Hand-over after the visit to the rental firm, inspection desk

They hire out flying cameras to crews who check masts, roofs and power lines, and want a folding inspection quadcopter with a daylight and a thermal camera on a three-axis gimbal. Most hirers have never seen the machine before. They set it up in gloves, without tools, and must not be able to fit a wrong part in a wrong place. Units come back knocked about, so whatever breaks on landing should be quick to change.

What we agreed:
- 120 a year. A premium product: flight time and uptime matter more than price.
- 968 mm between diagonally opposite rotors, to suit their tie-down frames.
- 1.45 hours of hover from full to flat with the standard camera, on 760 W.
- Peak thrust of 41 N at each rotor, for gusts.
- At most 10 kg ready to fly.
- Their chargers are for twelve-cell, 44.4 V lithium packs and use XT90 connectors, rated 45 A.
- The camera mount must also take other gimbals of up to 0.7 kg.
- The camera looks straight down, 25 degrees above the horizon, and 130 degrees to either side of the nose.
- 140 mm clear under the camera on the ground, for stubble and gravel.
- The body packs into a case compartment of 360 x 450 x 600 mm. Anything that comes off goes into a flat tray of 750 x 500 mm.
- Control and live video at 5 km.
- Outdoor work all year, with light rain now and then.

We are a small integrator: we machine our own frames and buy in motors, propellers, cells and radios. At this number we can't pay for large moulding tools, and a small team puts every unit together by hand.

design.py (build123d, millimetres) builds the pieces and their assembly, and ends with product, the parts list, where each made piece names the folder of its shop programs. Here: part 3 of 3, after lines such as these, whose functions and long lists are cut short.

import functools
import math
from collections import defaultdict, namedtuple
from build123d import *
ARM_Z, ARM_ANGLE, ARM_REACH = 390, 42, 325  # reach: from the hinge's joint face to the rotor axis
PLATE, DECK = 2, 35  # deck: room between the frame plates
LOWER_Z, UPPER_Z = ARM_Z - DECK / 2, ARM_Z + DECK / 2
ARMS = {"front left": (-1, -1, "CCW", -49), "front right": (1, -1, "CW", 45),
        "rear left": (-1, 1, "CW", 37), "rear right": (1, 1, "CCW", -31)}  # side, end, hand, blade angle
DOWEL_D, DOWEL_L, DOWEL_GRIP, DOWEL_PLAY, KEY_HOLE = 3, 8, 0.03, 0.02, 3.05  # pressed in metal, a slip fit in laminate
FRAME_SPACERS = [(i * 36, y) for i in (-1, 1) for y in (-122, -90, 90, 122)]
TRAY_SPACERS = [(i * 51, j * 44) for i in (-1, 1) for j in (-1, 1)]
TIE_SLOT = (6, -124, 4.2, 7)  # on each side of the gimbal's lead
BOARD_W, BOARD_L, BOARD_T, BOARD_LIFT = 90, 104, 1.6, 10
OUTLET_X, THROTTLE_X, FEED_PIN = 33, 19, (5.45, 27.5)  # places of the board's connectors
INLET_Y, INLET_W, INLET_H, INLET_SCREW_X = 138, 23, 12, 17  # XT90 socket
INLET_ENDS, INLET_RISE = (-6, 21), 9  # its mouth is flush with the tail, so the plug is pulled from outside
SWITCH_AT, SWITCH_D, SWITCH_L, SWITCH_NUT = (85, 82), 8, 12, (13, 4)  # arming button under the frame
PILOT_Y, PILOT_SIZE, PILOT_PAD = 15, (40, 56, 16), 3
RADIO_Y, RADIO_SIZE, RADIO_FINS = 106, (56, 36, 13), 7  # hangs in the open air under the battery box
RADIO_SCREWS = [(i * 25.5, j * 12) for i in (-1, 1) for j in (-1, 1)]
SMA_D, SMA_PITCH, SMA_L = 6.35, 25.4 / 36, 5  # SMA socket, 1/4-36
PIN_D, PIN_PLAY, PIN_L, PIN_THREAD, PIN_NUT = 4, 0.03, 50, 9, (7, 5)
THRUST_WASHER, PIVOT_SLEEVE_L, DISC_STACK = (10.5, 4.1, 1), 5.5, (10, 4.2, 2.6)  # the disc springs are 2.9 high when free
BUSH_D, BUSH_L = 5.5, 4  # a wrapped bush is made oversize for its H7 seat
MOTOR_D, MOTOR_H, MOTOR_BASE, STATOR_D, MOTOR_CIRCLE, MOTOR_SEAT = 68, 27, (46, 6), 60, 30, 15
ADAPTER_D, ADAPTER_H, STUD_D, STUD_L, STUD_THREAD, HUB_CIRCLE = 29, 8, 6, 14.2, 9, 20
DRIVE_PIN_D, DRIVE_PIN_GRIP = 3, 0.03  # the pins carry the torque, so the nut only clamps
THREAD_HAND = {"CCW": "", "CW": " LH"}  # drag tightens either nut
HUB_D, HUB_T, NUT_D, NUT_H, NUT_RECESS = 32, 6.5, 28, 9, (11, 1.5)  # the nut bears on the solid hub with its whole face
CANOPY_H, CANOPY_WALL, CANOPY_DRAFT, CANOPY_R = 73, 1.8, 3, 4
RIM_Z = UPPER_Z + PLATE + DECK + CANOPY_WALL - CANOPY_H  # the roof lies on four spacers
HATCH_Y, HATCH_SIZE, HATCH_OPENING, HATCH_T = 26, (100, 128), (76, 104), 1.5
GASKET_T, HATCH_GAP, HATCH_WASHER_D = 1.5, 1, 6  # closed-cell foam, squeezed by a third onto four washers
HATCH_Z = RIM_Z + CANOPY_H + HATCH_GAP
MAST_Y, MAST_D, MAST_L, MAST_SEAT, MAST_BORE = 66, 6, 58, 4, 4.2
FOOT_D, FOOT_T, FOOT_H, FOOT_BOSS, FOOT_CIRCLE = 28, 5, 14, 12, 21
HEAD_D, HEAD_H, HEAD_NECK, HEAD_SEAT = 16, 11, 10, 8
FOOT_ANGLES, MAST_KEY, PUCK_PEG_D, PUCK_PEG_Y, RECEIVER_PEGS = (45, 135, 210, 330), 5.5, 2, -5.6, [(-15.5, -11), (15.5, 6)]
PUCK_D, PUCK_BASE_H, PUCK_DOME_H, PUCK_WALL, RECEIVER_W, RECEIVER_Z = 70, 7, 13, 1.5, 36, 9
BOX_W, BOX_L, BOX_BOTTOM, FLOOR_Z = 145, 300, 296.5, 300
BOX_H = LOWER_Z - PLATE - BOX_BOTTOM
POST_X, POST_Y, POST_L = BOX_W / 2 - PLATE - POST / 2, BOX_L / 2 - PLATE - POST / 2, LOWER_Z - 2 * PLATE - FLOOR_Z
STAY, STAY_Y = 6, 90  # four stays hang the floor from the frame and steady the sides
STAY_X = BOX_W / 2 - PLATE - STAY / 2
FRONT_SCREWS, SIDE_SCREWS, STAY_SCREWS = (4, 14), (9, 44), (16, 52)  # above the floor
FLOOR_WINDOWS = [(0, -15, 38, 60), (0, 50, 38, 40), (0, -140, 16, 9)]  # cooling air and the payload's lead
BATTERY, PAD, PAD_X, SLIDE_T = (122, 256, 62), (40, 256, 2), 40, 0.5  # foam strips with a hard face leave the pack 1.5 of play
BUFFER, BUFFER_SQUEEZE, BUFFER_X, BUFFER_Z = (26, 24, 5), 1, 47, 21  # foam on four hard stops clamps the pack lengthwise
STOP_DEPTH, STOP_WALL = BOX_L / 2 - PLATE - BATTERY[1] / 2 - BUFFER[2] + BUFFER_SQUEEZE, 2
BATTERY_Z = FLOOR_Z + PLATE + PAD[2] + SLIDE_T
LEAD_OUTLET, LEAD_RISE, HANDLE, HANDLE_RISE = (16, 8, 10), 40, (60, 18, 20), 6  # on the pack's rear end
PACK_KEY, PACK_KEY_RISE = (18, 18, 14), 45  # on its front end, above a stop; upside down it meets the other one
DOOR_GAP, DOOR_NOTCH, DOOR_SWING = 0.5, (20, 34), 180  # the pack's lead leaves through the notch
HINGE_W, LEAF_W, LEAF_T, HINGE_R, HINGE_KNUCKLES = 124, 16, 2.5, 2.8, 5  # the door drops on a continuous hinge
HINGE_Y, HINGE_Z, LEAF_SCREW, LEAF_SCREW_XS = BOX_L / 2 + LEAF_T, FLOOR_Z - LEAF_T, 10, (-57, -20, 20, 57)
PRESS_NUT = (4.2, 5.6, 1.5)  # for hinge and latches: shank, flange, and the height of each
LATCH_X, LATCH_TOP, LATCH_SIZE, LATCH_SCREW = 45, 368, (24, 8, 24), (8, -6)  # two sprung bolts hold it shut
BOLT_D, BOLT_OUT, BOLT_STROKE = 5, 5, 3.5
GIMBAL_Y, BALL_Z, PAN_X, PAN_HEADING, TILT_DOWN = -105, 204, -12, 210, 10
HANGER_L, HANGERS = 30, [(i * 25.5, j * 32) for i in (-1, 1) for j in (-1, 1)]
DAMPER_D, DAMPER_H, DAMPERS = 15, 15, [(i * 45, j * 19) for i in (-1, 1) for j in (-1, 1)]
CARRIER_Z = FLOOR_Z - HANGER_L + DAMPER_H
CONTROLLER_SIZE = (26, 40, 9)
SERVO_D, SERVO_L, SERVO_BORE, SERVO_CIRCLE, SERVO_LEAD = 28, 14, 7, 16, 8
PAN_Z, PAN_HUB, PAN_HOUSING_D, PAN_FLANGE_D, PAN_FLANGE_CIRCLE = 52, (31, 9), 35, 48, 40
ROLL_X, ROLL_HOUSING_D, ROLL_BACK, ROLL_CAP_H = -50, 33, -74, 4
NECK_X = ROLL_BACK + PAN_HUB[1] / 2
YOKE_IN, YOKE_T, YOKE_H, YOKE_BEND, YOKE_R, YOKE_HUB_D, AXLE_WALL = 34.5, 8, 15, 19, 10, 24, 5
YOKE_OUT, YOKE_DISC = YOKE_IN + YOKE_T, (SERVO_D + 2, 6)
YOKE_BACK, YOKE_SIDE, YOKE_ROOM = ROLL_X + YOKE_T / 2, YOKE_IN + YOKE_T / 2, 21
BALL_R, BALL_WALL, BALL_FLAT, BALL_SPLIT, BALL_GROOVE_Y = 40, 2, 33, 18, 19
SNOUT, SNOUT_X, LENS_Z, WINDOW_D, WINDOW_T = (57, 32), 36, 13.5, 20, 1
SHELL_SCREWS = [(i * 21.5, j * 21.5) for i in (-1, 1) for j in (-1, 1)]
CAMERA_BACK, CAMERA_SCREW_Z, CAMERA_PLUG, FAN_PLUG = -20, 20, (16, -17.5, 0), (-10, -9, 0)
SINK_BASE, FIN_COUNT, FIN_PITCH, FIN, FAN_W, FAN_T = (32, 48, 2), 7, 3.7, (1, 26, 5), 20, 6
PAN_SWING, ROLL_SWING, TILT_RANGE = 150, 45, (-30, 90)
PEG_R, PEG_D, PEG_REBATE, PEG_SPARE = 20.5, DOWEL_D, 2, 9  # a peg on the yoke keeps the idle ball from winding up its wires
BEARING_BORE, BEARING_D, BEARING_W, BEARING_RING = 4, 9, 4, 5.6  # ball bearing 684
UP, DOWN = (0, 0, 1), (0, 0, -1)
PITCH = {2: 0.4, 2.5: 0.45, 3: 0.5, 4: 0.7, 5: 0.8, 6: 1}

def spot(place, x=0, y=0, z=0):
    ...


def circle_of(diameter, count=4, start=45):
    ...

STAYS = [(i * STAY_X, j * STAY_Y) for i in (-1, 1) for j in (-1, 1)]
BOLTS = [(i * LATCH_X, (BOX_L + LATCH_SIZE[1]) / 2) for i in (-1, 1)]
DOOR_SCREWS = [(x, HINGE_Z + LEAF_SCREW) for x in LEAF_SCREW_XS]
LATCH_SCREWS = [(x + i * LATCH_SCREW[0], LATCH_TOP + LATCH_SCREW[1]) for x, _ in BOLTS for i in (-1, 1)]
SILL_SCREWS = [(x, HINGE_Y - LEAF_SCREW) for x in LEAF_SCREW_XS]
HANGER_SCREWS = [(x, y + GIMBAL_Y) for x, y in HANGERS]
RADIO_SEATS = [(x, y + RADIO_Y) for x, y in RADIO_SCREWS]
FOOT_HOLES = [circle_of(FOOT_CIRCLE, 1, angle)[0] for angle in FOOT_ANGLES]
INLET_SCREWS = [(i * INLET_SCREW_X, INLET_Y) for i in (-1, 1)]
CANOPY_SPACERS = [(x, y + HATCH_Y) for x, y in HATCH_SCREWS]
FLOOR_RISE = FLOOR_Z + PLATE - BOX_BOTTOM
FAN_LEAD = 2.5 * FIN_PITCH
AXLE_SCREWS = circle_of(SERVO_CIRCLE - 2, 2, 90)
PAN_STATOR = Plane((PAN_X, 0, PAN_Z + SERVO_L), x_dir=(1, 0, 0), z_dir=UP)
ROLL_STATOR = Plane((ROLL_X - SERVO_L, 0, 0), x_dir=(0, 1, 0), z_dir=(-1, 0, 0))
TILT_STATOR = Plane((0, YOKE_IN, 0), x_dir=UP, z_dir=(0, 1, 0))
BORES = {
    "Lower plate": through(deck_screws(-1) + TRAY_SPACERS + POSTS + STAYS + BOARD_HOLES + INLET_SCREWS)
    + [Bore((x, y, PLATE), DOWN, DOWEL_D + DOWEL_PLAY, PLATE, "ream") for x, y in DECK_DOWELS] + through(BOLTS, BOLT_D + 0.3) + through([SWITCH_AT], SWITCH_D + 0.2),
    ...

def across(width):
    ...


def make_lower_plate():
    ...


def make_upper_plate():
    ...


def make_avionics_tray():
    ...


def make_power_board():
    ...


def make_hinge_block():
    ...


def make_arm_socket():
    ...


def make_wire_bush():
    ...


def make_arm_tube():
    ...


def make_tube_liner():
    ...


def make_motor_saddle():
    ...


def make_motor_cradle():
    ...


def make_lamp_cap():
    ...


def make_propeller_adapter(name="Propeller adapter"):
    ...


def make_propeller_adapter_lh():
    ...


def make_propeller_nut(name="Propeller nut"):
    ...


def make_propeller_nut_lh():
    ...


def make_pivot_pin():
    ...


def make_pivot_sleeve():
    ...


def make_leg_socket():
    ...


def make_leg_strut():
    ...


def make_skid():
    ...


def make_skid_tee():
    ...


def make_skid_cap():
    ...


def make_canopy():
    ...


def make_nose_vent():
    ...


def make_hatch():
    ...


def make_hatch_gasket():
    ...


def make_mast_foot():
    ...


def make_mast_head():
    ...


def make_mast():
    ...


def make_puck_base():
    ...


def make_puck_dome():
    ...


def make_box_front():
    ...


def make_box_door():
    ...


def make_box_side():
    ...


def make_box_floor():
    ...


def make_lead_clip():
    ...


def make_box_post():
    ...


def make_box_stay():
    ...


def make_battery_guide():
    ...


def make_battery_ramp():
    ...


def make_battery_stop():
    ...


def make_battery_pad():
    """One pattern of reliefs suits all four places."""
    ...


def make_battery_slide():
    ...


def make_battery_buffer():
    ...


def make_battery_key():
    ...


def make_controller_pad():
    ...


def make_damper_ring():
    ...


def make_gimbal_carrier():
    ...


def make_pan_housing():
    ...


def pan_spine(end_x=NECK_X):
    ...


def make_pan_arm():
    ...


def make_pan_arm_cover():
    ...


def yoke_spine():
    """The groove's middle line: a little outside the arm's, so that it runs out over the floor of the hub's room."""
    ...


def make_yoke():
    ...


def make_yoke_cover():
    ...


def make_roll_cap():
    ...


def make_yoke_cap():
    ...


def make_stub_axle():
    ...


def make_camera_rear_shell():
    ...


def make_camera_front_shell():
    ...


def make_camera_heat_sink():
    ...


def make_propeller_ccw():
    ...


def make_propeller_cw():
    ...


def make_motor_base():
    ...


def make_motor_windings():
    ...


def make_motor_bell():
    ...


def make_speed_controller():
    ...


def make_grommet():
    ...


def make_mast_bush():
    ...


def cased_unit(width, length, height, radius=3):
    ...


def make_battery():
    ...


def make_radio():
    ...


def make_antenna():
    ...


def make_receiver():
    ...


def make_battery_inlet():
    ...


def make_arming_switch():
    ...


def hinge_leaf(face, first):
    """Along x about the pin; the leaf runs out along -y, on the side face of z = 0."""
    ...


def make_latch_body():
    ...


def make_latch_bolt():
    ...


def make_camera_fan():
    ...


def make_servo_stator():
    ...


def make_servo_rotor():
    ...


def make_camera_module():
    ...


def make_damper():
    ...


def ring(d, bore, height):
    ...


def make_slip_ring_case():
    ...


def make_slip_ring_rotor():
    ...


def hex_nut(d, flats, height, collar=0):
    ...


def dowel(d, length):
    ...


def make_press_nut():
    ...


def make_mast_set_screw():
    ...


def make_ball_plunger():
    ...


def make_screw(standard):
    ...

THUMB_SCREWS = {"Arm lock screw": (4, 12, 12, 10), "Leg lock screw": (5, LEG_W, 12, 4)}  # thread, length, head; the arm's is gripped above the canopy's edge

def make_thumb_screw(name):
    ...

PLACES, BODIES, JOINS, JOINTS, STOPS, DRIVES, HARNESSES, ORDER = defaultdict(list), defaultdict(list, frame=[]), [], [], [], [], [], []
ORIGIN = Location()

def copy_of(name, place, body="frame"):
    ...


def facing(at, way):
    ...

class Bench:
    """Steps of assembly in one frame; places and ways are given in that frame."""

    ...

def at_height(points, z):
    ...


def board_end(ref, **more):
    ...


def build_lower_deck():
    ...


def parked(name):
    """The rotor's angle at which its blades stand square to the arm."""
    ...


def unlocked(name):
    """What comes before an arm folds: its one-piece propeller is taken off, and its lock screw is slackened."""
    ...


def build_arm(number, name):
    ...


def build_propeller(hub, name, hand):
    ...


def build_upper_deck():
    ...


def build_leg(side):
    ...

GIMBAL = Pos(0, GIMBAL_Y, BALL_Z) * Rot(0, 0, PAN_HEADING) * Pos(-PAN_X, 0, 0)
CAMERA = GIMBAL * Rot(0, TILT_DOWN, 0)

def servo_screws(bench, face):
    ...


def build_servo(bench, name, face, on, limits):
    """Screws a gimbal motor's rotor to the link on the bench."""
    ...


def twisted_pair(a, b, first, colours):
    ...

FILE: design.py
def build_gimbal():
    ball = Bench(CAMERA, "camera")
    rear = ball.fit("Camera rear shell")
    bearing = CAMERA * facing((0, -BALL_FLAT, 0), (0, 1, 0))
    outer, _ = ball.step([copy_of("Tilt bearing outer ring", bearing, "camera"), copy_of("Tilt bearing inner ring", bearing, "yoke")], (0, -1, 0), 10)
    JOINS.append([outer, rear, "glue"])
    tilt_stator, _ = build_servo(ball, "tilt", TILT_STATOR, "yoke", [limit - TILT_DOWN for limit in TILT_RANGE])
    core, fins = Bench(CAMERA, "camera"), Plane((CAMERA_BACK, 0, 0), x_dir=(0, 1, 0), z_dir=(-1, 0, 0))
    fan_seat = fins.offset(SINK_BASE[2] + FIN[2])
    module = core.fit("Camera module")
    sink = core.fit("Camera heat sink", fins.location, (-1, 0, 0), 10, module)
    fan = core.fit("Camera fan", fan_seat.location, (-1, 0, 0), 10, sink)
    ball.bring("camera core", core, (1, 0, 0), 60)
    ball.screws("Cap screw M2x8", [(CAMERA_BACK - SINK_BASE[2] - BALL_WALL, 0, z) for z in across(2 * CAMERA_SCREW_Z)], (-1, 0, 0), 25)

    fork = Bench(GIMBAL, "yoke")
    yoke = fork.fit("Yoke")
    fork.fit("Dowel", facing((-PEG_R, PEG_REBATE - BALL_FLAT - 0.6, 0), (0, -1, 0)), (0, -1, 0), 14, yoke, "press")
    roll_stator, _ = build_servo(fork, "roll", ROLL_STATOR, "pan arm", [-ROLL_SWING, ROLL_SWING])
    fork.bring("camera", ball, (1, 0, 0), 70)
    servo_screws(fork, TILT_STATOR)
    axle_y = -YOKE_IN - AXLE_WALL - 1.5
    fork.fit("Stub axle", Pos(0, axle_y, 0) * Rot(-90, 0, 0), (0, -1, 0), 16)
    fork.screws("Cap screw M2x6", [(0, axle_y, z) for _, z in AXLE_SCREWS], (0, -1, 0))

    head = Bench(GIMBAL, "pan arm")
    arm = head.fit("Pan arm")
    pan_stator, _ = build_servo(head, "pan", PAN_STATOR, "frame", [270 - PAN_HEADING + j * PAN_SWING for j in (-1, 1)])
    capsule, spindle = head.step([copy_of("Slip ring case", GIMBAL * Pos(PAN_X, 0, PAN_Z + 1)), copy_of("Slip ring rotor", GIMBAL * Pos(PAN_X, 0, PAN_Z), "pan arm")], UP, 20)
    JOINS.extend([[capsule, pan_stator, "glue"], [spindle, arm, "glue"]])
    head.bring("yoke", fork, (1, 0, 0), 80)
    servo_screws(head, ROLL_STATOR)
    fixed = Bench(GIMBAL, steps=head.steps)
    top = Bench(Pos(0, GIMBAL_Y, 0), steps=head.steps)
    housing = fixed.fit("Pan housing", Pos(PAN_STATOR.origin) * Rot(0, 0, -PAN_HEADING), UP, 20)
    servo_screws(fixed, PAN_STATOR)
    face = Bench(CAMERA, "camera", head.steps)  # the ball is shut once its lead is threaded and plugged
    front = face.fit("Camera front shell", ORIGIN, (1, 0, 0), 25, rear)
    face.screws("Tapping screw", [(BALL_SPLIT + 2, y, z) for y, z in SHELL_SCREWS], (1, 0, 0), 20)
    for name, z in (("Daylight window", LENS_Z), ("Thermal window", -LENS_Z)):
        face.fit(name, facing((SNOUT_X - WINDOW_T, 0, z), (1, 0, 0)), (1, 0, 0), 8, front)
    head.fit("Pan arm cover", ORIGIN, (-0.7, 0, 0.7), 10, arm)
    head.fit("Yoke cover", ORIGIN, (-0.7, 0.7, 0), 10, yoke, body="yoke")
    head.fit("Roll cap", facing((ROLL_BACK, 0, 0), (-1, 0, 0)), (-1, 0, 0), 8, arm)
    for j in (-1, 1):
        head.fit("Yoke cap", facing((0, j * YOKE_OUT, 0), (0, j, 0)), (0, j, 0), 8, yoke, body="yoke")
    carrier = top.fit("Gimbal carrier", Pos(0, 0, CARRIER_Z), UP, 20)
    top.screws("Tapping screw", [(*bore.at[:2], CARRIER_Z + PLATE) for bore in BORES["Gimbal carrier"][len(DAMPERS):]], UP)
    controller = top.fit("Gimbal controller", Pos(0, 0, CARRIER_Z + PLATE), UP, 20, carrier)
    for at in at_height(DAMPERS, CARRIER_Z - DAMPER_H):
        top.fit("Damper", Pos(at), DOWN, 8)
    top.screws("Button screw M3x6", at_height(DAMPERS, CARRIER_Z + PLATE), UP)
    ring_z = FLOOR_Z - HANGER_L - PLATE
    top.fit("Damper ring", Pos(0, 0, ring_z), (0, -1, 0), 80)
    top.screws("Button screw M3x6", at_height(DAMPERS, ring_z), DOWN, 8)
    for at in at_height(HANGERS, ring_z + PLATE):
        top.fit("Gimbal hanger", Pos(at), UP)
    top.screws("Button screw M3x8", at_height(HANGERS, ring_z), DOWN, 9)

    feed = lambda a, b, amps: [[net, f"{a}.{pin}", f"{b}.{pin}", f"AWG26 {colour} PTFE", amps] for net, pin, colour in (("+12V", 1, "red"), ("GND", 2, "black"))]
    can = lambda a, b: twisted_pair(a, b, 3, {"CAN_H": "yellow", "CAN_L": "green"})
    video = lambda a, b: twisted_pair(a, b, 5, {"VIDEO_P": "white", "VIDEO_N": "blue"})
    lid_z = CARRIER_Z + PLATE - BALL_Z
    for name, unit, by, x, socket_x, amps, pairs, bow in (("Slip ring feed", capsule, "lead", 0, -2, 1.2, (can, video), (-12, 0)),
                                                          ("Pan motor feed", pan_stator, "solder", SERVO_LEAD, 6, 0.4, (can,), (4, 12))):
        HARNESSES.append({
            "name": name, "after": carrier,
            "ends": {"unit": fixed.end(unit, by, (PAN_X + x, 0, PAN_Z + SERVO_L), UP, (0, 1, 0), pitch=0.9),
                     "ctl": fixed.end(controller, f"CLIK-Mate {2 + 2 * len(pairs)}", (PAN_X + socket_x, 0, lid_z), DOWN, (0, 1, 0), fitted_in_place=by == "lead")},
            "runs": [["unit", 34, *fixed.path((PAN_X + bow[0], bow[1], lid_z - 10)), "ctl"]],
            "wires": feed("ctl", "unit", amps), "cables": [pair("ctl", "unit") for pair in pairs]})
    groove = [tuple(yoke_spine() @ share) for share in (0.02, 0.35, 0.75)]
    HARNESSES.append({
        "name": "Gimbal arms", "after": housing,
        "ends": {"ring": fixed.end(spindle, "lead", (PAN_X - SERVO_BORE / 2, 0, PAN_Z - 3), (-1, 0, 0), (0, 1, 0), pitch=0.7),
                 "roll": fixed.end(roll_stator, "solder", (ROLL_STATOR.origin.X, SERVO_LEAD, 0), (-1, 0, 0), UP, pitch=0.9),
                 "tilt": fixed.end(tilt_stator, "solder", (0, YOKE_IN, SERVO_LEAD), (0, 1, 0), (1, 0, 0), pitch=0.9),
                 "camera": ball.end(module, "JST GH 6", CAMERA_PLUG, (1, 0, 0), UP, fitted_in_place=True)},
        "holds": {"neck": fixed.hold((NECK_X, 0, 11), DOWN), "hub": fixed.hold((-9, groove[-1][1], 0), (1, 0, 0))},
        "runs": [{"via": via, "cover": "braid"} for via in (
            ["ring", 75, *fixed.path(*(pan_spine() @ share for share in (0.25, 0.4, 0.65, 0.92))), "neck"],
            ["neck", 100, *fixed.path((NECK_X + 2, 0, 1), (ROLL_X - 7, 0, 0), *groove), "hub"],
            ["hub", 88, *fixed.path((-1, YOKE_SIDE - 1, 0), (0, YOKE_IN - 7, 0)), *ball.path((2, 14, 0), (18, 6, 0), (28, -9, 0)), "camera"])]
        + [["neck", 17, "roll"], ["hub", 15, "tilt"]],
        "wires": feed("ring", "roll", 1.2) + feed("roll", "tilt", 0.8) + feed("tilt", "camera", 0.4),
        "cables": [can("ring", "roll"), can("roll", "tilt"), can("tilt", "camera"), video("ring", "camera")]})
    HARNESSES.append({
        "name": "Camera fan", "after": fan,
        "ends": {"fan": core.end(fan, "lead", (fan_seat.origin.X, FAN_LEAD, 0), (1, 0, 0), UP, pitch=0.75), "camera": core.end(module, "JST SH 2", FAN_PLUG, (0, 1, 0), (1, 0, 0), fitted_in_place=True)},
        "runs": [{"via": ["fan", 30, *core.path((CAMERA_BACK + 2, FAN_LEAD, 0)), "camera"], "cover": "braid"}],
        "wires": [["+5V_FAN", "camera.1", "fan.1", "AWG30 red PTFE", 0.08], ["GND", "camera.2", "fan.2", "AWG30 black PTFE", 0.08]]})
    return head


def end_panel(end, name, body="frame"):
    wall = Bench(Plane((0, end * (BOX_L / 2 - PLATE), BOX_BOTTOM), x_dir=(-end, 0, 0), z_dir=(0, end, 0)).location, body)
    panel = wall.fit(name)
    for x in (-BUFFER_X, BUFFER_X):
        seat = Pos(x, FLOOR_RISE + BUFFER_Z, 0) * Rot(0, 180, 0)
        stop = wall.fit("Battery stop", seat, DOWN, 20, panel)
        wall.fit("Battery buffer", seat * Pos(0, 0, STOP_DEPTH), DOWN, 20, stop)
    return wall


def build_door():
    main, pin = Bench(body="door", steps=ORDER), Pos(0, HINGE_Y, HINGE_Z)
    door = Bench(body="door", steps=end_panel(1, "Box door", "door").steps)
    for x, z in LATCH_SCREWS:
        door.fit("Press nut", facing((x, BOX_L / 2 - PLATE, z), (0, -1, 0)), (0, -1, 0), 10, "Box door-1", "press")
    door.step([copy_of("Hinge floor leaf", pin), copy_of("Hinge door leaf", pin * Rot(-90, 0, 0), "door")], (0, 1, 0), 25)
    door.screws("Button screw M3x5", [(x, BOX_L / 2 - PLATE, z) for x, z in DOOR_SCREWS], (0, -1, 0))
    main.bring("door", door, (0, 1, 0), 40)
    main.screws("Button screw M3x6", at_height(SILL_SCREWS, HINGE_Z), DOWN, body="frame")
    drawn = {f"{side} bolt": BOLT_STROKE for side in ("left", "right")}
    main.joint("door", "frame", "door", spot(pin), (-1, 0, 0), range=[0, DOOR_SWING], after=drawn, holds_by="hand")
    STOPS.append({"joint": "door", "at": 0, "between": ["Box door-1", "Box post-2"]})
    for name, at in zip(drawn, at_height(BOLTS, LATCH_TOP)):
        latch = main.step([copy_of("Latch bolt", Pos(at), name), copy_of("Latch body", Pos(at), "door")], DOWN, 15)
        main.joint(name, "door", name, at, DOWN, "slide", range=[0, BOLT_STROKE], holds_by=latch)
        STOPS.extend({"joint": name, "at": stroke, "between": latch} for stroke in (0, BOLT_STROKE))
    main.screws("Button screw M3x8", [(x, (BOX_L + LATCH_SIZE[1]) / 2, z) for x, z in LATCH_SCREWS], (0, 1, 0))


def line_tunnel(bench, plate, z, way):
    """The strips that the pack slides on, and the ramps before them; way is 1 on the floor and -1 overhead."""
    for side in (-1, 1):
        seat = Pos(side * PAD_X, 0, z) * Rot(0, 90 - 90 * way, 0)
        pad = bench.fit("Battery pad", seat * Rot(0, 0, 90 - 90 * side * way), (0, 0, way), 80, plate)
        bench.fit("Battery slide", seat * Pos(0, 0, PAD[2]), (0, 0, way), 80, pad)
        bench.fit("Battery ramp", seat * Pos(0, PAD[1] / 2, 0), (0, 0, way), 80, plate)


def build_box():
    main, floor = Bench(steps=ORDER), Bench()
    plate = floor.fit("Box floor", Pos(0, 0, FLOOR_Z))
    for at in at_height(SILL_SCREWS, FLOOR_Z + PLATE):
        floor.fit("Press nut", Pos(at), UP, 10, plate, "press")
    floor.bring("gimbal", build_gimbal(), DOWN, 40)
    floor.screws("Button screw M3x8", at_height(HANGER_SCREWS, FLOOR_Z + PLATE), UP)
    floor.fit("Radio", Pos(0, RADIO_Y, FLOOR_Z) * Rot(0, 180, 0), DOWN, 20)
    floor.screws("Button screw M3x6", at_height(RADIO_SEATS, FLOOR_Z + PLATE), UP)
    line_tunnel(floor, plate, FLOOR_Z + PLATE, 1)
    line_tunnel(main, "Lower plate-1", LOWER_Z - PLATE, -1)
    for side in (-1, 1):
        rail = Plane((side * (STAY_X - STAY / 2), 0, BATTERY_Z + BATTERY[2] / 2), x_dir=(0, 1, 0), z_dir=(-side, 0, 0))
        guide = main.fit("Battery guide", rail.location, DOWN, 50)
        JOINS.extend([guide, f"Box stay-{number}", "glue"] for number, (x, _) in enumerate(STAYS, 1) if x * side > 0)
    main.bring("floor", floor, DOWN, 90)
    main.screws("Button screw M3x8", at_height(STAYS, FLOOR_Z), DOWN)
    for side in (-1, 1):
        wall = Bench(Plane((side * (BOX_W / 2 - PLATE), 0, BOX_BOTTOM), x_dir=(0, side, 0), z_dir=(side, 0, 0)).location, steps=ORDER)
        wall.fit("Box side", to=plate)
        ORDER[-1]["path"] = [(side * (PLATE + 0.7), 0, 0), (0, 0, -BOX_H)]
        wall.screws("Button screw M3x8", [bore.at for bore in BORES["Box side"]], UP)
    main.bring("box front", end_panel(-1, "Box front"), (0, -1, 0), 30)
    main.screws("Panel screw", [(i * POST_X, -BOX_L / 2, FLOOR_Z + PLATE + h) for i in (-1, 1) for h in FRONT_SCREWS], (0, -1, 0))
    pack = Bench()
    case = pack.fit("Battery", Pos(0, 0, BATTERY_Z))
    pack.fit("Battery key", facing((BUFFER_X, -BATTERY[1] / 2, BATTERY_Z + PACK_KEY_RISE), (0, -1, 0)), (0, -1, 0), 20, case)
    main.bring("pack", pack, (0, 1, 0), BOX_L)
    build_door()
    for side in (-1, 1):
        socket = Pos(side * RADIO_SIZE[0] / 2, RADIO_Y, FLOOR_Z - RADIO_SIZE[2] / 2) * Rot(0, 0, 90 - 90 * side)
        main.fit("Antenna", socket, (side, 0, 0), 10)


MAST_Z = HATCH_Z + HATCH_T + MAST_SEAT
PUCK_Z = MAST_Z + MAST_L + HEAD_H - HEAD_SEAT - 1


def build_top():
    main, shell, hatch = Bench(steps=ORDER), Bench(Pos(0, 0, RIM_Z)), Bench()
    canopy = shell.fit("Canopy")
    shell.fit("Nose vent", ORIGIN, (0, 1, 0), 20, canopy)
    shell.fit("Hatch gasket", Pos(0, HATCH_Y, CANOPY_H), UP, 10, canopy)
    for at in at_height(CANOPY_SPACERS, CANOPY_H):
        shell.fit("Hatch washer", Pos(at), UP, 10, canopy)
    main.bring("canopy", shell, UP, 90)
    lid = hatch.fit("Hatch", Pos(0, HATCH_Y, HATCH_Z))
    mast = Bench(Pos(0, MAST_Y, 0), steps=hatch.steps)
    foot = mast.fit("Mast foot", Pos(0, 0, HATCH_Z + HATCH_T), UP, 40, lid)
    mast.screws("Button screw M3x6", at_height(FOOT_HOLES, HATCH_Z), DOWN)
    tube = mast.fit("Mast", Pos(0, 0, MAST_Z), UP, 20, foot)
    head = mast.fit("Mast head", Pos(0, 0, PUCK_Z + 1) * Rot(0, 180, 0), UP, 20, tube)
    mast.screws("Mast set screw", [(0, FOOT_BOSS / 2, MAST_Z + z) for z in (MAST_KEY, MAST_L - MAST_KEY)], (0, 1, 0))
    mast.fit("Mast bush", facing((0, 0, HATCH_Z + HATCH_T), DOWN), DOWN, 10, foot)
    mast.fit("Mast bush", Pos(0, 0, PUCK_Z + 1), UP, 10, head)
    base = mast.fit("Puck base", Pos(0, 0, PUCK_Z), UP, 20, head)
    mast.fit("Satellite receiver", Pos(0, 0, PUCK_Z + RECEIVER_Z), UP, 20, base)
    mast.fit("Puck dome", Pos(0, 0, PUCK_Z + PUCK_BASE_H), UP, 20, base)
    main.bring("hatch", hatch, UP, 30)
    main.screws("Button screw M3x8", at_height(CANOPY_SPACERS, HATCH_Z + HATCH_T), UP)

# Supply rails and what they feed:
#   VBAT 44.4 V (50.4 V charged) from the 12-cell pack, through the XT90 in the tail, J9 and the shunt: 17 A in hover, 48 A for seconds.
#     The pack's 40 A time-lag fuse lies under the 45 A of the plugs and the 51 A of the AWG10 silicone leads; D3 clamps spikes.
#     Outlets J1 to J4 (XT30, AWG16) feed the four 60 V speed controllers, 12 A peak each; three AWG18 phases reach each motor.
#     The controllers limit their own current; a fuse that opened in one arm would bring the aircraft down.
#   +5V, converter U1 between fuses F1 and F2 (1 A each): flight controller (J11), and through it receiver, compass and arming button.
#     The controller's second input has its own 5 V (J15), from U4 on the 12 V rail, and takes over by itself.
#   +12V, converter U2 behind its own fuse F5 (1.5 A): radio (F3, 1 A, J13) and gimbal controller (F4, 2 A, J14; 1.2 A, 1.65 A peak), which
#     feeds the three gimbal motors, with their own drivers and encoders on CAN, and camera and fan through the slip ring, all on AWG26.
#   Throttle: flight controller to J12, on to J5 to J8. There is none until the arming button is held, and a second push or the radio's
#     stop command drops all four. The XT90 isolates: it is plugged last and pulled first, from outside, with the door shut.
def wire_body():
    main = Bench()
    pilot_x, pilot_end, pilot_z = PILOT_SIZE[0] / 2, PILOT_SIZE[1] / 2, UPPER_Z + PLATE + PILOT_PAD + 8
    pilot = lambda pins, at, out, row: main.end("Flight controller-1", f"JST GH {pins}", at, out, row)
    radio = lambda pins, x: main.end("Radio-1", f"JST GH {pins}", (x, RADIO_Y - RADIO_SIZE[1] / 2, FLOOR_Z - RADIO_SIZE[2] / 2), (0, -1, 0), (1, 0, 0))
    gimbal = lambda plug, end: main.end("Gimbal controller-1", plug, (-4, GIMBAL_Y + end * CONTROLLER_SIZE[1] / 2, CARRIER_Z + PLATE + 4), (0, end, 0), (1, 0, 0))
    taped = lambda x, y, d: main.hold((x, y, FLOOR_Z - d / 2), (0, 1, 0), by="tape", on="Box floor-1")
    colours = ["red", "white", "yellow", "green", "blue", "orange"]

    def strands(a, b, nets, amps=0.1, size="AWG28"):
        return [[net, f"{a}.{pin}", f"{b}.{pin}", f"{size} {'black' if net == 'GND' else 'red' if net[0] == '+' else colours[pin]} PTFE", amps if net[0] in "+G" else 0.01]
                for pin, net in enumerate(nets, 1)]

    def lead(name, length, a, b, nets, points=(), after="Flight controller-1", **wire):
        HARNESSES.append({"name": name, "after": after, "ends": {"a": a, "b": b}, "runs": [["a", length, *points, "b"]], "wires": strands("a", "b", nets, **wire)})

    lead("Controller supply", 42, board_end("J11"), pilot(6, (-pilot_x, PILOT_Y - 8, pilot_z), (-1, 0, 0), (0, 1, 0)), ["+5V_FC", "+5V_FC", "CURRENT", "VOLTAGE", "GND", "GND"], amps=0.6)
    lead("Second supply", 50, board_end("J15", keyed="a red housing"), pilot(2, (-10, PILOT_Y - pilot_end, pilot_z), (0, -1, 0), (1, 0, 0)), ["+5V_SPARE", "GND"], amps=0.7)
    lead("Throttle", 44, board_end("J12"), pilot(5, (pilot_x, PILOT_Y - 8, pilot_z), (1, 0, 0), (0, 1, 0)), ["PWM1", "PWM2", "PWM3", "PWM4", "GND"])
    lead("Arming", 76, main.end("Arming switch-1", "lead", (*SWITCH_AT, LOWER_Z - PLATE + SWITCH_L), UP, (1, 0, 0), pitch=1.5),
         pilot(3, (pilot_x, PILOT_Y + 6, pilot_z), (1, 0, 0), (0, 1, 0)), ["+3V3", "LAMP", "BUTTON"], ["tie", 60, [42, 19, UPPER_Z]], amps=0.02)
    x, y = TRAY_SPACERS[-1]
    HARNESSES[-1]["holds"] = {"tie": main.hold((x + 3.9, y, ARM_Z), UP, tie=f"Frame spacer-{len(FRAME_SPACERS + TRAY_SPACERS)}")}
    lead("Satellite", 104, main.end("Satellite receiver-1", "JST SH 6", (0, MAST_Y + RECEIVER_W / 2 - 4, PUCK_Z + RECEIVER_Z - 1.5), (0, -1, 0), (1, 0, 0)),
         pilot(6, (0, PILOT_Y + pilot_end, pilot_z), (0, 1, 0), (1, 0, 0)) | {"fitted_in_place": True}, ["+5V", "TX>RX", "RX>TX", "SCL", "SDA", "GND"],
         [[0, MAST_Y, PUCK_Z + 3], [0, MAST_Y, HATCH_Z - 1.5], [7, MAST_Y, HATCH_Z - 5], "relief", 90, [30, MAST_Y + 6, pilot_z + 14], [12, MAST_Y + 8, pilot_z]],
         "Satellite receiver-1", size="AWG30")
    HARNESSES[-1]["holds"] = {"relief": main.hold((20, MAST_Y, HATCH_Z - 1.2), (1, 0, 0), by="tape", on="Hatch-1")}

    heavy = lambda a, b: [["GND", f"{a}.1", f"{b}.1", "AWG10 black silicone", 24], ["PACK", f"{a}.2", f"{b}.2", "AWG10 red silicone", 24]]
    inlet = lambda by, k, **more: main.end("Battery inlet-1", by, (0, INLET_Y + INLET_ENDS[k], LOWER_Z + INLET_RISE), (0, 2 * k - 1, 0), (1, 0, 0), **more)
    outlet_z = BATTERY_Z + LEAD_RISE
    HARNESSES.append({
        "name": "Battery lead",
        "ends": {"pack": main.end("Battery-1", "lead", (0, BATTERY[1] / 2 + LEAD_OUTLET[1], outlet_z), (0, 1, 0), (1, 0, 0), pitch=6), "plug": inlet("XT90", 1)},
        "runs": [{"via": ["pack", 125, *main.path((0, 185, outlet_z), (0, 208, outlet_z + 18)), "plug"], "cover": "braid"}], "wires": heavy("pack", "plug")})
    HARNESSES.append({
        "name": "Main feed", "after": "Battery inlet-1", "ends": {"inlet": inlet("lead", 0, pitch=2 * FEED_PIN[0]), "board": board_end("J9")},
        "runs": [["inlet", 64, "board"]], "wires": heavy("inlet", "board")})
    shaft_y = FLOOR_WINDOWS[-1][1]
    HARNESSES.append({
        "name": "Payload", "after": "@floor",
        "ends": {"supply": board_end("J14"), "gimbal": gimbal("JST PA 2", -1), "feed": board_end("J13"), "radio": radio(3, 18),
                 "pilot": pilot(4, (10, PILOT_Y - pilot_end, pilot_z), (0, -1, 0), (1, 0, 0)), "data": radio(4, 4)},
        "holds": {"fork": main.hold((0, TIE_SLOT[1], LOWER_Z + 2), (0, 1, 0), tie="Lower plate-1"), "split": main.hold((0, shaft_y, FLOOR_Z + 18), DOWN),
                  "fore": taped(22, -50, 3.2), "middle": taped(24, 0, 3.2), "aft": taped(24, 50, 3.2)},
        "runs": [["supply", 74, "fork"], ["feed", 74, "fork"], ["pilot", 128, *main.path((10, -38, UPPER_Z), (4, -80, ARM_Z + 4)), "fork"],
                 {"via": ["fork", 70, *main.path((0, shaft_y + 5, LOWER_Z + 2), (0, shaft_y, LOWER_Z - 6)), "split"], "cover": "braid"},
                 ["split", 38, *main.path((-4, shaft_y, FLOOR_Z)), "gimbal"],
                 {"via": ["split", 116, *main.path((4, shaft_y, FLOOR_Z + 1), (13, shaft_y + 10, FLOOR_Z - 5), (18, GIMBAL_Y, FLOOR_Z - 2)), "fore", 50.5, "middle", 50, "aft"], "cover": "braid"},
                 ["aft", 38, "radio"], ["aft", 44, "data"]],
        "wires": strands("supply", "gimbal", ["+12V_GIMBAL", "GND"], 1.2, "AWG24") + strands("feed", "radio", ["+12V_RADIO", "GND"], 0.65, "AWG26")
        + strands("pilot", "data", ["TX>RX", "RX>TX", "SBUS", "GND"])})
    HARNESSES.append({
        "name": "Video", "after": "Radio-1", "ends": {"gimbal": gimbal("JST GH 2", 1), "radio": radio(2, -16)},
        "holds": {"middle": taped(-24, -30, 1.3), "aft": taped(-24, 50, 1.3)}, "runs": [["gimbal", 62, "middle", 80, "aft", 38, "radio"]],
        "cables": [twisted_pair("gimbal", "radio", 1, {"LINK_P": "white", "LINK_N": "blue"})]})


def build_aircraft():
    build_lower_deck()
    hubs = [build_arm(number, name) for number, name in enumerate(ARMS, 1)]
    build_upper_deck()
    build_box()
    for side in (-1, 1):
        build_leg(side)
    build_top()
    for hub in hubs:
        build_propeller(*hub)
    wire_body()


# ---- The list of pieces
def thread(d, start, end, male=False, pitch=None):
    return {"male": male, "d": d, "pitch": pitch or PITCH[d], "from": tuple(start), "to": tuple(end)}


def tapped(d, points, z0, z1):
    return [thread(d, (x, y, z0), (x, y, z1)) for x, y in points]


STUD_TOP = ADAPTER_H + STUD_L
TURNED_THREADS = {**{f"Propeller adapter{mark}": [thread(STUD_D, (0, 0, STUD_TOP - STUD_THREAD), (0, 0, STUD_TOP), True)] for mark in THREAD_HAND.values()},
                  **{f"Propeller nut{mark}": tapped(STUD_D, [(0, 0)], 0, NUT_H - NUT_RECESS[1]) for mark in THREAD_HAND.values()},
                  "Pivot pin": [thread(PIN_D, (0, 0, end * (PIN_L / 2 - PIN_THREAD)), (0, 0, end * PIN_L / 2), True) for end in (-1, 1)]}


def made(material, finish, *names):
    taps = lambda name: [thread(b.d, b.at, Vector(b.at) + Vector(b.way) * b.depth) for b in BORES.get(name, ()) if "tap" in b.kind]
    return {name: {"folder": name.lower().replace(" ", "_"), "material": material, "finish": finish, "threads": taps(name) + TURNED_THREADS.get(name, [])} for name in names}


def bought(name, material, finish, grams, threads=()):
    return {"bought": name, "material": material, "finish": finish, "grams": grams, "threads": list(threads)}


CARBON, GIMBAL_BLACK = "#232427 plastic", "#1b1c1f plastic"
MOTOR = "brushless outrunner motor 6010, 130 KV, 24N28P, 60 V 18 A, for 12 cells, with two ball bearings"
SERVO = "hollow-shaft brushless gimbal motor 28 x 14, 12 V 3 W, with two bearings, magnetic encoder and CAN driver"
SLIP_RING = "capsule slip ring 6.9 x 19, 6 ways, 2 A, two of its pairs twisted"
DOOR_HINGE = "aluminium continuous hinge 32 x 124 x 2.5, one leaf tapped M3"
LATCH = "sprung slam bolt 5 mm with finger tab, 5 N"
SCREWS = {"Button screw M3x5": "ISO7380 M3x5", "Button screw M3x6": "ISO7380 M3x6", "Button screw M3x8": "ISO7380 M3x8", "Panel screw": "ISO7380 M3x10",
          "Cap screw M3x8": "ISO4762 M3x8", "Cap screw M3x12": "ISO4762 M3x12", "Cap screw M2x6": "ISO4762 M2x6", "Cap screw M2x8": "ISO4762 M2x8",
          "Tapping screw": "TAPPING 2.2x6.5"}
SPACERS = {"Frame spacer": DECK, "Gimbal hanger": HANGER_L, "Board spacer": BOARD_LIFT}
PIECES = {
    **made("phenolic laminate", CARBON, "Lower plate", "Upper plate", "Avionics tray", "Box front", "Box door", "Box side", "Box floor", "Damper ring", "Gimbal carrier",
           "Battery guide", "Arm tube", "Leg strut", "Skid", "Mast"),
    **made("phenolic laminate", "#4a4f57 plastic", "Hatch"),
    **made("aluminium 6061-T6", "aluminium", "Hinge block", "Arm socket", "Tube liner", "Mast foot", "Mast head", "Box post", "Box stay"),
    **made("aluminium 6061-T6", "grey anodised", "Motor saddle", "Motor cradle", "Leg socket"),
    **made("aluminium 6061-T6", "dark grey anodised", "Skid tee"),
    **made("aluminium 6061-T6", "black anodised", "Propeller adapter", "Propeller adapter LH", "Propeller nut", "Propeller nut LH", "Pan arm", "Yoke", "Camera heat sink"),
    **made("stainless steel 420", "stainless steel", "Pivot pin"),
    **made("stainless steel 303", "stainless steel", "Stub axle", "Pivot sleeve"),
    **made("ASA", "#b9bdc6 plastic", "Canopy"),
    **made("PA12", "#77797c plastic", "Nose vent", "Puck dome"),
    **made("PA12", "#45474c plastic", "Lead clip", "Wire bush", "Battery ramp", "Battery stop", "Battery key"),
    **made("PA12", "#4a2226 plastic", "Puck base"),
    **made("PA12", GIMBAL_BLACK, "Pan housing", "Pan arm cover", "Yoke cover", "Roll cap", "Yoke cap", "Camera rear shell", "Camera front shell"),
    **made("PA12", "#e6e7e8 plastic", "Lamp cap"),
    **made("rubber EPDM", "black rubber", "Skid cap"),
    **made("foam", "black foam", "Battery pad", "Battery buffer", "Controller pad", "Hatch gasket"),
    **made("PET", "black plastic", "Battery slide"),
    **made("FR4", "green plastic", "Power board"),
    "Motor base": bought(MOTOR, "aluminium 7075", "black anodised", 30, tapped(3, circle_of(MOTOR_CIRCLE), 0, MOTOR_BASE[1])),
    "Motor windings": bought(MOTOR, "copper on silicon steel", "#3a2416 paint", 90),
    "Motor bell": bought(MOTOR, "aluminium and steel", "black anodised", 70, tapped(3, circle_of(HUB_CIRCLE), MOTOR_H, MOTOR_H - 5)),
    **{f"Propeller {hand}": bought(f"carbon propeller 26 x 8.5 inch, {hand}, with a solid laminate hub", "carbon fibre", "#5a5e68 plastic", 52) for hand in ("CCW", "CW")},
    "Speed controller": bought("potted brushless speed controller 60 V 20 A, for 6 to 14 cells, with input capacitors and position lamp", "potted board", "black plastic", 24),
    "Battery": bought("semi-solid lithium battery pack 12S 44.4 V 25 Ah, with protection board, 40 A time-lag fuse, thermistor and webbing handle", "lithium cells", "#2c3a55 plastic", 4250),
    "Battery inlet": bought("XT90 panel socket with AWG10 tails, anti-spark, 500 V 45 A, 90 A peak", "PA6", "yellow plastic", 14, tapped(3, [(x, 0) for x, _ in INLET_SCREWS], 0, 6.5)),
    "Flight controller": bought("flight controller 5 V 3 W with two supply inputs, two inertial sensors and barometer", "cased board", "#30343a plastic", 42),
    "Arming switch": bought("sealed push button M8 x 1 with lamp and leads, 24 V 0.1 A", "aluminium", "black anodised", 4, [thread(SWITCH_D, (0, 0, 0), (0, 0, SWITCH_L), True, 1)]),
    "Radio": bought("control and video radio air unit 12 V 7 W, 2.4 GHz, 10 km, IP54, with finned heat sink and fan", "aluminium", "black anodised", 62, tapped(3, RADIO_SCREWS, 0, 6)
                    + [thread(SMA_D, *((side * (RADIO_SIZE[0] / 2 + x), 0, RADIO_SIZE[2] / 2) for x in (0, SMA_L)), True, SMA_PITCH) for side in (-1, 1)]),
    "Antenna": bought("dipole antenna 2.4 GHz 2 dBi with SMA elbow", "TPE over brass", "black plastic", 7, [thread(SMA_D, (0, 0, 0), (SMA_L + 1, 0, 0), pitch=SMA_PITCH)]),
    "Hinge floor leaf": bought(DOOR_HINGE, "aluminium", "black anodised", 16),
    "Hinge door leaf": bought(DOOR_HINGE, "aluminium", "black anodised", 13, tapped(3, [(x, -LEAF_SCREW) for x in LEAF_SCREW_XS], 0, -LEAF_T)),
    "Latch body": bought(LATCH, "aluminium", "black anodised", 5),
    "Latch bolt": bought(LATCH, "stainless steel 303", "stainless steel", 6),
    "Satellite receiver": bought("GNSS receiver module 5 V 0.4 W with patch antenna and compass", "board", "#c9b98f plastic", 18),
    "Gimbal controller": bought("three-axis gimbal controller 12 V 1 W, CAN and single-pair Ethernet", "cased board", GIMBAL_BLACK, 14),
    "Gimbal motor stator": bought(SERVO, "aluminium and steel", "black anodised", 18, tapped(2, circle_of(SERVO_CIRCLE), 0, -5)),
    "Gimbal motor rotor": bought(SERVO, "aluminium and steel", "black anodised", 16, tapped(2, circle_of(SERVO_CIRCLE), -SERVO_L, 5 - SERVO_L)),
    "Slip ring case": bought(SLIP_RING, "plastic", "black plastic", 1),
    "Slip ring rotor": bought(SLIP_RING, "plastic", "black plastic", 0.3),
    "Camera module": bought("camera module 12 V 4 W: 10x daylight zoom, 640 x 512 thermal core, encoder and inertial sensor", "aluminium and glass", "black anodised", 85,
                            [thread(2, (CAMERA_BACK, 0, z), (CAMERA_BACK + 5, 0, z)) for z in across(2 * CAMERA_SCREW_Z)]),
    "Camera fan": bought("fan 20 x 20 x 6, 5 V 0.4 W, IP55", "plastic", "black plastic", 3),
    "Daylight window": bought("coated glass window 20 x 1", "glass", "#15181e paint", 0.8),
    "Thermal window": bought("germanium window 20 x 1", "glass", "chrome", 1.7),
    "Damper": bought("silicone ball damper 15 x 15, two tapped M3 inserts", "silicone", "black rubber", 3, tapped(3, [(0, 0)], 0, 5) + tapped(3, [(0, 0)], DAMPER_H, DAMPER_H - 5)),
    "Grommet": bought("rubber grommet for a 10 mm hole in a 1 mm wall", "rubber", "black rubber", 0.3),
    "Hatch washer": bought("aluminium spacer washer 3.2 x 6 x 1", "aluminium", "black anodised", 0.1),
    "Mast bush": bought("nylon shoulder bush 2.7 x 4.1 x 3, collar 5.6", "PA6", "black plastic", 0.1),
    "Pivot bush": bought("wrapped composite bush 4 x 5.5 x 4", "steel, bronze and PTFE", "bronze", 0.3),
    "Thrust washer": bought("bronze friction washer 4.1 x 10.5 x 1", "phosphor bronze", "bronze", 0.6),
    "Press nut": bought("knurled press-in nut M3 for laminate, for a 4.2 hole", "stainless steel 303", "stainless steel", 0.3, tapped(3, [(0, 0)], -PRESS_NUT[2], PRESS_NUT[2])),
    "Disc springs": bought("disc spring washers 10 x 4.2 x 0.6, four nested in pairs, 2.9 high when free", "stainless spring steel 301", "stainless steel", 1.2),
    "Ball plunger": bought("sprung ball detent, threaded M3, 7 long, 3 N", "stainless steel 303", "stainless steel", 0.3, [thread(3, (0, 0, 0), (0, 0, 7), True)]),
    **{name: bought(f"knurled thumb screw M{d} x {length}, head {head} x {high}, with nylon locking patch", "stainless steel 303", "stainless steel" if "Leg" in name else "blackened steel",
                    round(0.85 * high + 0.005 * d * d * length, 1), [thread(d, (0, 0, 0), (0, 0, -length), True)]) for name, (d, length, head, high) in THUMB_SCREWS.items()},
    **{name: bought(f"aluminium round spacer M3 x {length}, threaded, outside 6", "aluminium", "black anodised", round(0.06 * length, 1), tapped(3, [(0, 0)], 0, length))
       for name, length in SPACERS.items()},
    **{name: {"bought": standard, "material": "stainless steel 304", "finish": "blackened steel" if name == "Button screw M3x8" else "stainless steel"} for name, standard in SCREWS.items()},
    "Tilt bearing outer ring": {"bought": "BEARING 684"},
    "Tilt bearing inner ring": {"bought": "BEARING 684"},
    "Drive pin": {"bought": "ISO2338 3x12"},
    "Dowel": {"bought": "ISO2338 3x8"},
    "Pivot nut": {"bought": "ISO10511 M4", "material": "stainless steel 304"},
    "Switch nut": {"bought": "ISO4035 M8x1", "material": "stainless steel 304"},
    "Mast set screw": {"bought": "ISO4026 M2x4", "material": "stainless steel 304"},
}


def copies(name, piece):
    return [place * piece for place in PLACES[name]]


def rotors(turns):
    return {f"{name} rotor": parked(name) + 360 * turns * (1 if hand == "CCW" else -1) for name, (_, _, hand, _) in ARMS.items()}


def all_arms(*joints):
    """These joints of each arm, as they stand when it folds."""
    return {f"{name} {joint}": unlocked(name)[f"{name} {joint}"] for name in ARMS for joint in joints}


if __name__ == "__main__":
    build_aircraft()
    assembly = Compound(children=[
        *copies("Lower plate", make_lower_plate()),  # Lower plate
        *copies("Upper plate", make_upper_plate()),  # Upper plate
        *copies("Avionics tray", make_avionics_tray()),  # Avionics tray
        *copies("Power board", make_power_board()),  # Power board
        *copies("Lead clip", make_lead_clip()),  # Lead clip
        *copies("Hinge block", make_hinge_block()),  # Hinge block
        *copies("Arm socket", make_arm_socket()),  # Arm socket
        *copies("Wire bush", make_wire_bush()),  # Wire bush
        *copies("Pivot pin", make_pivot_pin()),  # Pivot pin
        *copies("Pivot sleeve", make_pivot_sleeve()),  # Pivot sleeve
        *copies("Arm tube", make_arm_tube()),  # Arm tube
        *copies("Tube liner", make_tube_liner()),  # Tube liner
        *copies("Motor saddle", make_motor_saddle()),  # Motor saddle
        *copies("Motor cradle", make_motor_cradle()),  # Motor cradle
        *copies("Lamp cap", make_lamp_cap()),  # Lamp cap
        *copies("Propeller adapter", make_propeller_adapter()),  # Propeller adapter
        *copies("Propeller adapter LH", make_propeller_adapter_lh()),  # Propeller adapter LH
        *copies("Propeller nut", make_propeller_nut()),  # Propeller nut
        *copies("Propeller nut LH", make_propeller_nut_lh()),  # Propeller nut LH
        *copies("Leg socket", make_leg_socket()),  # Leg socket
        *copies("Leg strut", make_leg_strut()),  # Leg strut
        *copies("Skid tee", make_skid_tee()),  # Skid tee
        *copies("Skid", make_skid()),  # Skid
        *copies("Skid cap", make_skid_cap()),  # Skid cap
        *copies("Canopy", make_canopy()),  # Canopy
        *copies("Nose vent", make_nose_vent()),  # Nose vent
        *copies("Hatch", make_hatch()),  # Hatch
        *copies("Hatch gasket", make_hatch_gasket()),  # Hatch gasket
        *copies("Mast foot", make_mast_foot()),  # Mast foot
        *copies("Mast", make_mast()),  # Mast
        *copies("Mast head", make_mast_head()),  # Mast head
        *copies("Puck base", make_puck_base()),  # Puck base
        *copies("Puck dome", make_puck_dome()),  # Puck dome
        *copies("Box front", make_box_front()),  # Box front
        *copies("Box door", make_box_door()),  # Box door
        *copies("Box side", make_box_side()),  # Box side
        *copies("Box floor", make_box_floor()),  # Box floor
        *copies("Box post", make_box_post()),  # Box post
        *copies("Box stay", make_box_stay()),  # Box stay
        *copies("Battery guide", make_battery_guide()),  # Battery guide
        *copies("Battery ramp", make_battery_ramp()),  # Battery ramp
        *copies("Battery stop", make_battery_stop()),  # Battery stop
        *copies("Battery pad", make_battery_pad()),  # Battery pad
        *copies("Battery slide", make_battery_slide()),  # Battery slide
        *copies("Battery buffer", make_battery_buffer()),  # Battery buffer
        *copies("Battery key", make_battery_key()),  # Battery key
        *copies("Controller pad", make_controller_pad()),  # Controller pad
        *copies("Damper ring", make_damper_ring()),  # Damper ring
        *copies("Gimbal carrier", make_gimbal_carrier()),  # Gimbal carrier
        *copies("Pan housing", make_pan_housing()),  # Pan housing
        *copies("Pan arm", make_pan_arm()),  # Pan arm
        *copies("Pan arm cover", make_pan_arm_cover()),  # Pan arm cover
        *copies("Yoke", make_yoke()),  # Yoke
        *copies("Yoke cover", make_yoke_cover()),  # Yoke cover
        *copies("Roll cap", make_roll_cap()),  # Roll cap
        *copies("Yoke cap", make_yoke_cap()),  # Yoke cap
        *copies("Stub axle", make_stub_axle()),  # Stub axle
        *copies("Camera rear shell", make_camera_rear_shell()),  # Camera rear shell
        *copies("Camera front shell", make_camera_front_shell()),  # Camera front shell
        *copies("Camera heat sink", make_camera_heat_sink()),  # Camera heat sink
        *copies("Propeller CCW", make_propeller_ccw()),  # Propeller CCW
        *copies("Propeller CW", make_propeller_cw()),  # Propeller CW
        *copies("Motor base", make_motor_base()),  # Motor base
        *copies("Motor windings", make_motor_windings()),  # Motor windings
        *copies("Motor bell", make_motor_bell()),  # Motor bell
        *copies("Speed controller", make_speed_controller()),  # Speed controller
        *copies("Grommet", make_grommet()),  # Grommet
        *copies("Mast bush", make_mast_bush()),  # Mast bush
        *copies("Battery", make_battery()),  # Battery
        *copies("Battery inlet", make_battery_inlet()),  # Battery inlet
        *copies("Radio", make_radio()),  # Radio
        *copies("Antenna", make_antenna()),  # Antenna
        *copies("Arming switch", make_arming_switch()),  # Arming switch
        *copies("Hinge floor leaf", hinge_leaf(1, 0)),  # Hinge floor leaf
        *copies("Hinge door leaf", hinge_leaf(-1, 1)),  # Hinge door leaf
        *copies("Latch body", make_latch_body()),  # Latch body
        *copies("Latch bolt", make_latch_bolt()),  # Latch bolt
        *copies("Camera module", make_camera_module()),  # Camera module
        *copies("Camera fan", make_camera_fan()),  # Camera fan
        *copies("Damper", make_damper()),  # Damper
        *copies("Ball plunger", make_ball_plunger()),  # Ball plunger
        *copies("Slip ring case", make_slip_ring_case()),  # Slip ring case
        *copies("Slip ring rotor", make_slip_ring_rotor()),  # Slip ring rotor
        *copies("Flight controller", cased_unit(*PILOT_SIZE)),  # Flight controller
        *copies("Gimbal controller", cased_unit(*CONTROLLER_SIZE)),  # Gimbal controller
        *copies("Satellite receiver", make_receiver()),  # Satellite receiver
        *copies("Gimbal motor stator", make_servo_stator()),  # Gimbal motor stator
        *copies("Gimbal motor rotor", make_servo_rotor()),  # Gimbal motor rotor
        *copies("Daylight window", ring(WINDOW_D, 0, WINDOW_T)),  # Daylight window
        *copies("Thermal window", ring(WINDOW_D, 0, WINDOW_T)),  # Thermal window
        *copies("Tilt bearing outer ring", ring(BEARING_D, BEARING_RING + 0.1, BEARING_W)),  # Tilt bearing outer ring
        *copies("Tilt bearing inner ring", ring(BEARING_RING, BEARING_BORE, BEARING_W)),  # Tilt bearing inner ring
        *copies("Pivot bush", ring(BUSH_D, PIN_D, BUSH_L)),  # Pivot bush
        *copies("Drive pin", dowel(DRIVE_PIN_D, 12)),  # Drive pin
        *copies("Dowel", dowel(DOWEL_D, DOWEL_L)),  # Dowel
        *copies("Thrust washer", ring(*THRUST_WASHER)),  # Thrust washer
        *copies("Disc springs", ring(*DISC_STACK)),  # Disc springs
        *copies("Pivot nut", hex_nut(PIN_D, *PIN_NUT, 1.8)),  # Pivot nut
        *copies("Switch nut", hex_nut(SWITCH_D, *SWITCH_NUT)),  # Switch nut
        *copies("Press nut", make_press_nut()),  # Press nut
        *copies("Mast set screw", make_mast_set_screw()),  # Mast set screw
        *copies("Hatch washer", ring(HATCH_WASHER_D, 3.2, HATCH_GAP)),  # Hatch washer
        *copies("Frame spacer", ring(6, 3, SPACERS["Frame spacer"])),  # Frame spacer
        *copies("Gimbal hanger", ring(6, 3, SPACERS["Gimbal hanger"])),  # Gimbal hanger
        *copies("Board spacer", ring(6, 3, SPACERS["Board spacer"])),  # Board spacer
        *copies("Arm lock screw", make_thumb_screw("Arm lock screw")),  # Arm lock screw
        *copies("Leg lock screw", make_thumb_screw("Leg lock screw")),  # Leg lock screw
        *copies("Button screw M3x5", make_screw(SCREWS["Button screw M3x5"])),  # Button screw M3x5
        *copies("Button screw M3x6", make_screw(SCREWS["Button screw M3x6"])),  # Button screw M3x6
        *copies("Button screw M3x8", make_screw(SCREWS["Button screw M3x8"])),  # Button screw M3x8
        *copies("Panel screw", make_screw(SCREWS["Panel screw"])),  # Panel screw
        *copies("Cap screw M3x8", make_screw(SCREWS["Cap screw M3x8"])),  # Cap screw M3x8
        *copies("Cap screw M3x12", make_screw(SCREWS["Cap screw M3x12"])),  # Cap screw M3x12
        *copies("Cap screw M2x6", make_screw(SCREWS["Cap screw M2x6"])),  # Cap screw M2x6
        *copies("Cap screw M2x8", make_screw(SCREWS["Cap screw M2x8"])),  # Cap screw M2x8
        *copies("Tapping screw", make_screw(SCREWS["Tapping screw"])),  # Tapping screw
    ])
    product = {
        "name": "Folding carbon inspection quadcopter, 968 mm",
        "yearly": 120,
        "pieces": PIECES,
        "bodies": dict(BODIES),
        "joins": JOINS,
        "joints": sorted(JOINTS, key=lambda joint: {"roll": 1, "tilt": 2}.get(joint["name"], 0)),
        "stops": STOPS,
        "bends": [[copy, "Battery-1"] for copy in BODIES["door"] if "buffer" in copy],
        "drives": DRIVES,
        "tools": [{"on": "Camera front shell-1", "at": spot(CAMERA, SNOUT_X), "payload_kg": 0},  # the camera carries nothing
                  {"on": "Gimbal carrier-1", "at": (0, GIMBAL_Y, CARRIER_Z), "payload_kg": 0.7}],
        "balances": True,
        "harnesses": HARNESSES,
        "order": ORDER,
        "show": [{"move": rotors(2) | {"pan": 60, "tilt": -25}, "seconds": 1.1, "steady": True},
                 {"move": rotors(5) | {"pan": 150, "roll": 25, "tilt": 25}, "seconds": 1.1, "steady": True},
                 {"move": rotors(8) | {"pan": 60, "roll": -25, "tilt": 80}, "seconds": 1.1, "steady": True},
                 {"move": rotors(10) | {"pan": 0, "roll": 0, "tilt": 0}, "seconds": 1.1, "steady": True},
                 {"move": all_arms("nut", "propeller", "lock") | {"left bolt": BOLT_STROKE, "right bolt": BOLT_STROKE}, "seconds": 0.7},
                 {"move": {f"{name} fold": 90 for name in ARMS} | {"door": DOOR_SWING}, "seconds": 1.3}],
        "spec": {"grams": 7300 + 400,
                 "volts": 44.4, "watts": 760, "run_hours": 1.45,
                 "loads": [{"on": f"Motor base-{number}", "newtons": 41, "way": UP} for number in range(1, len(ARMS) + 1)]},  # peak thrust
    }
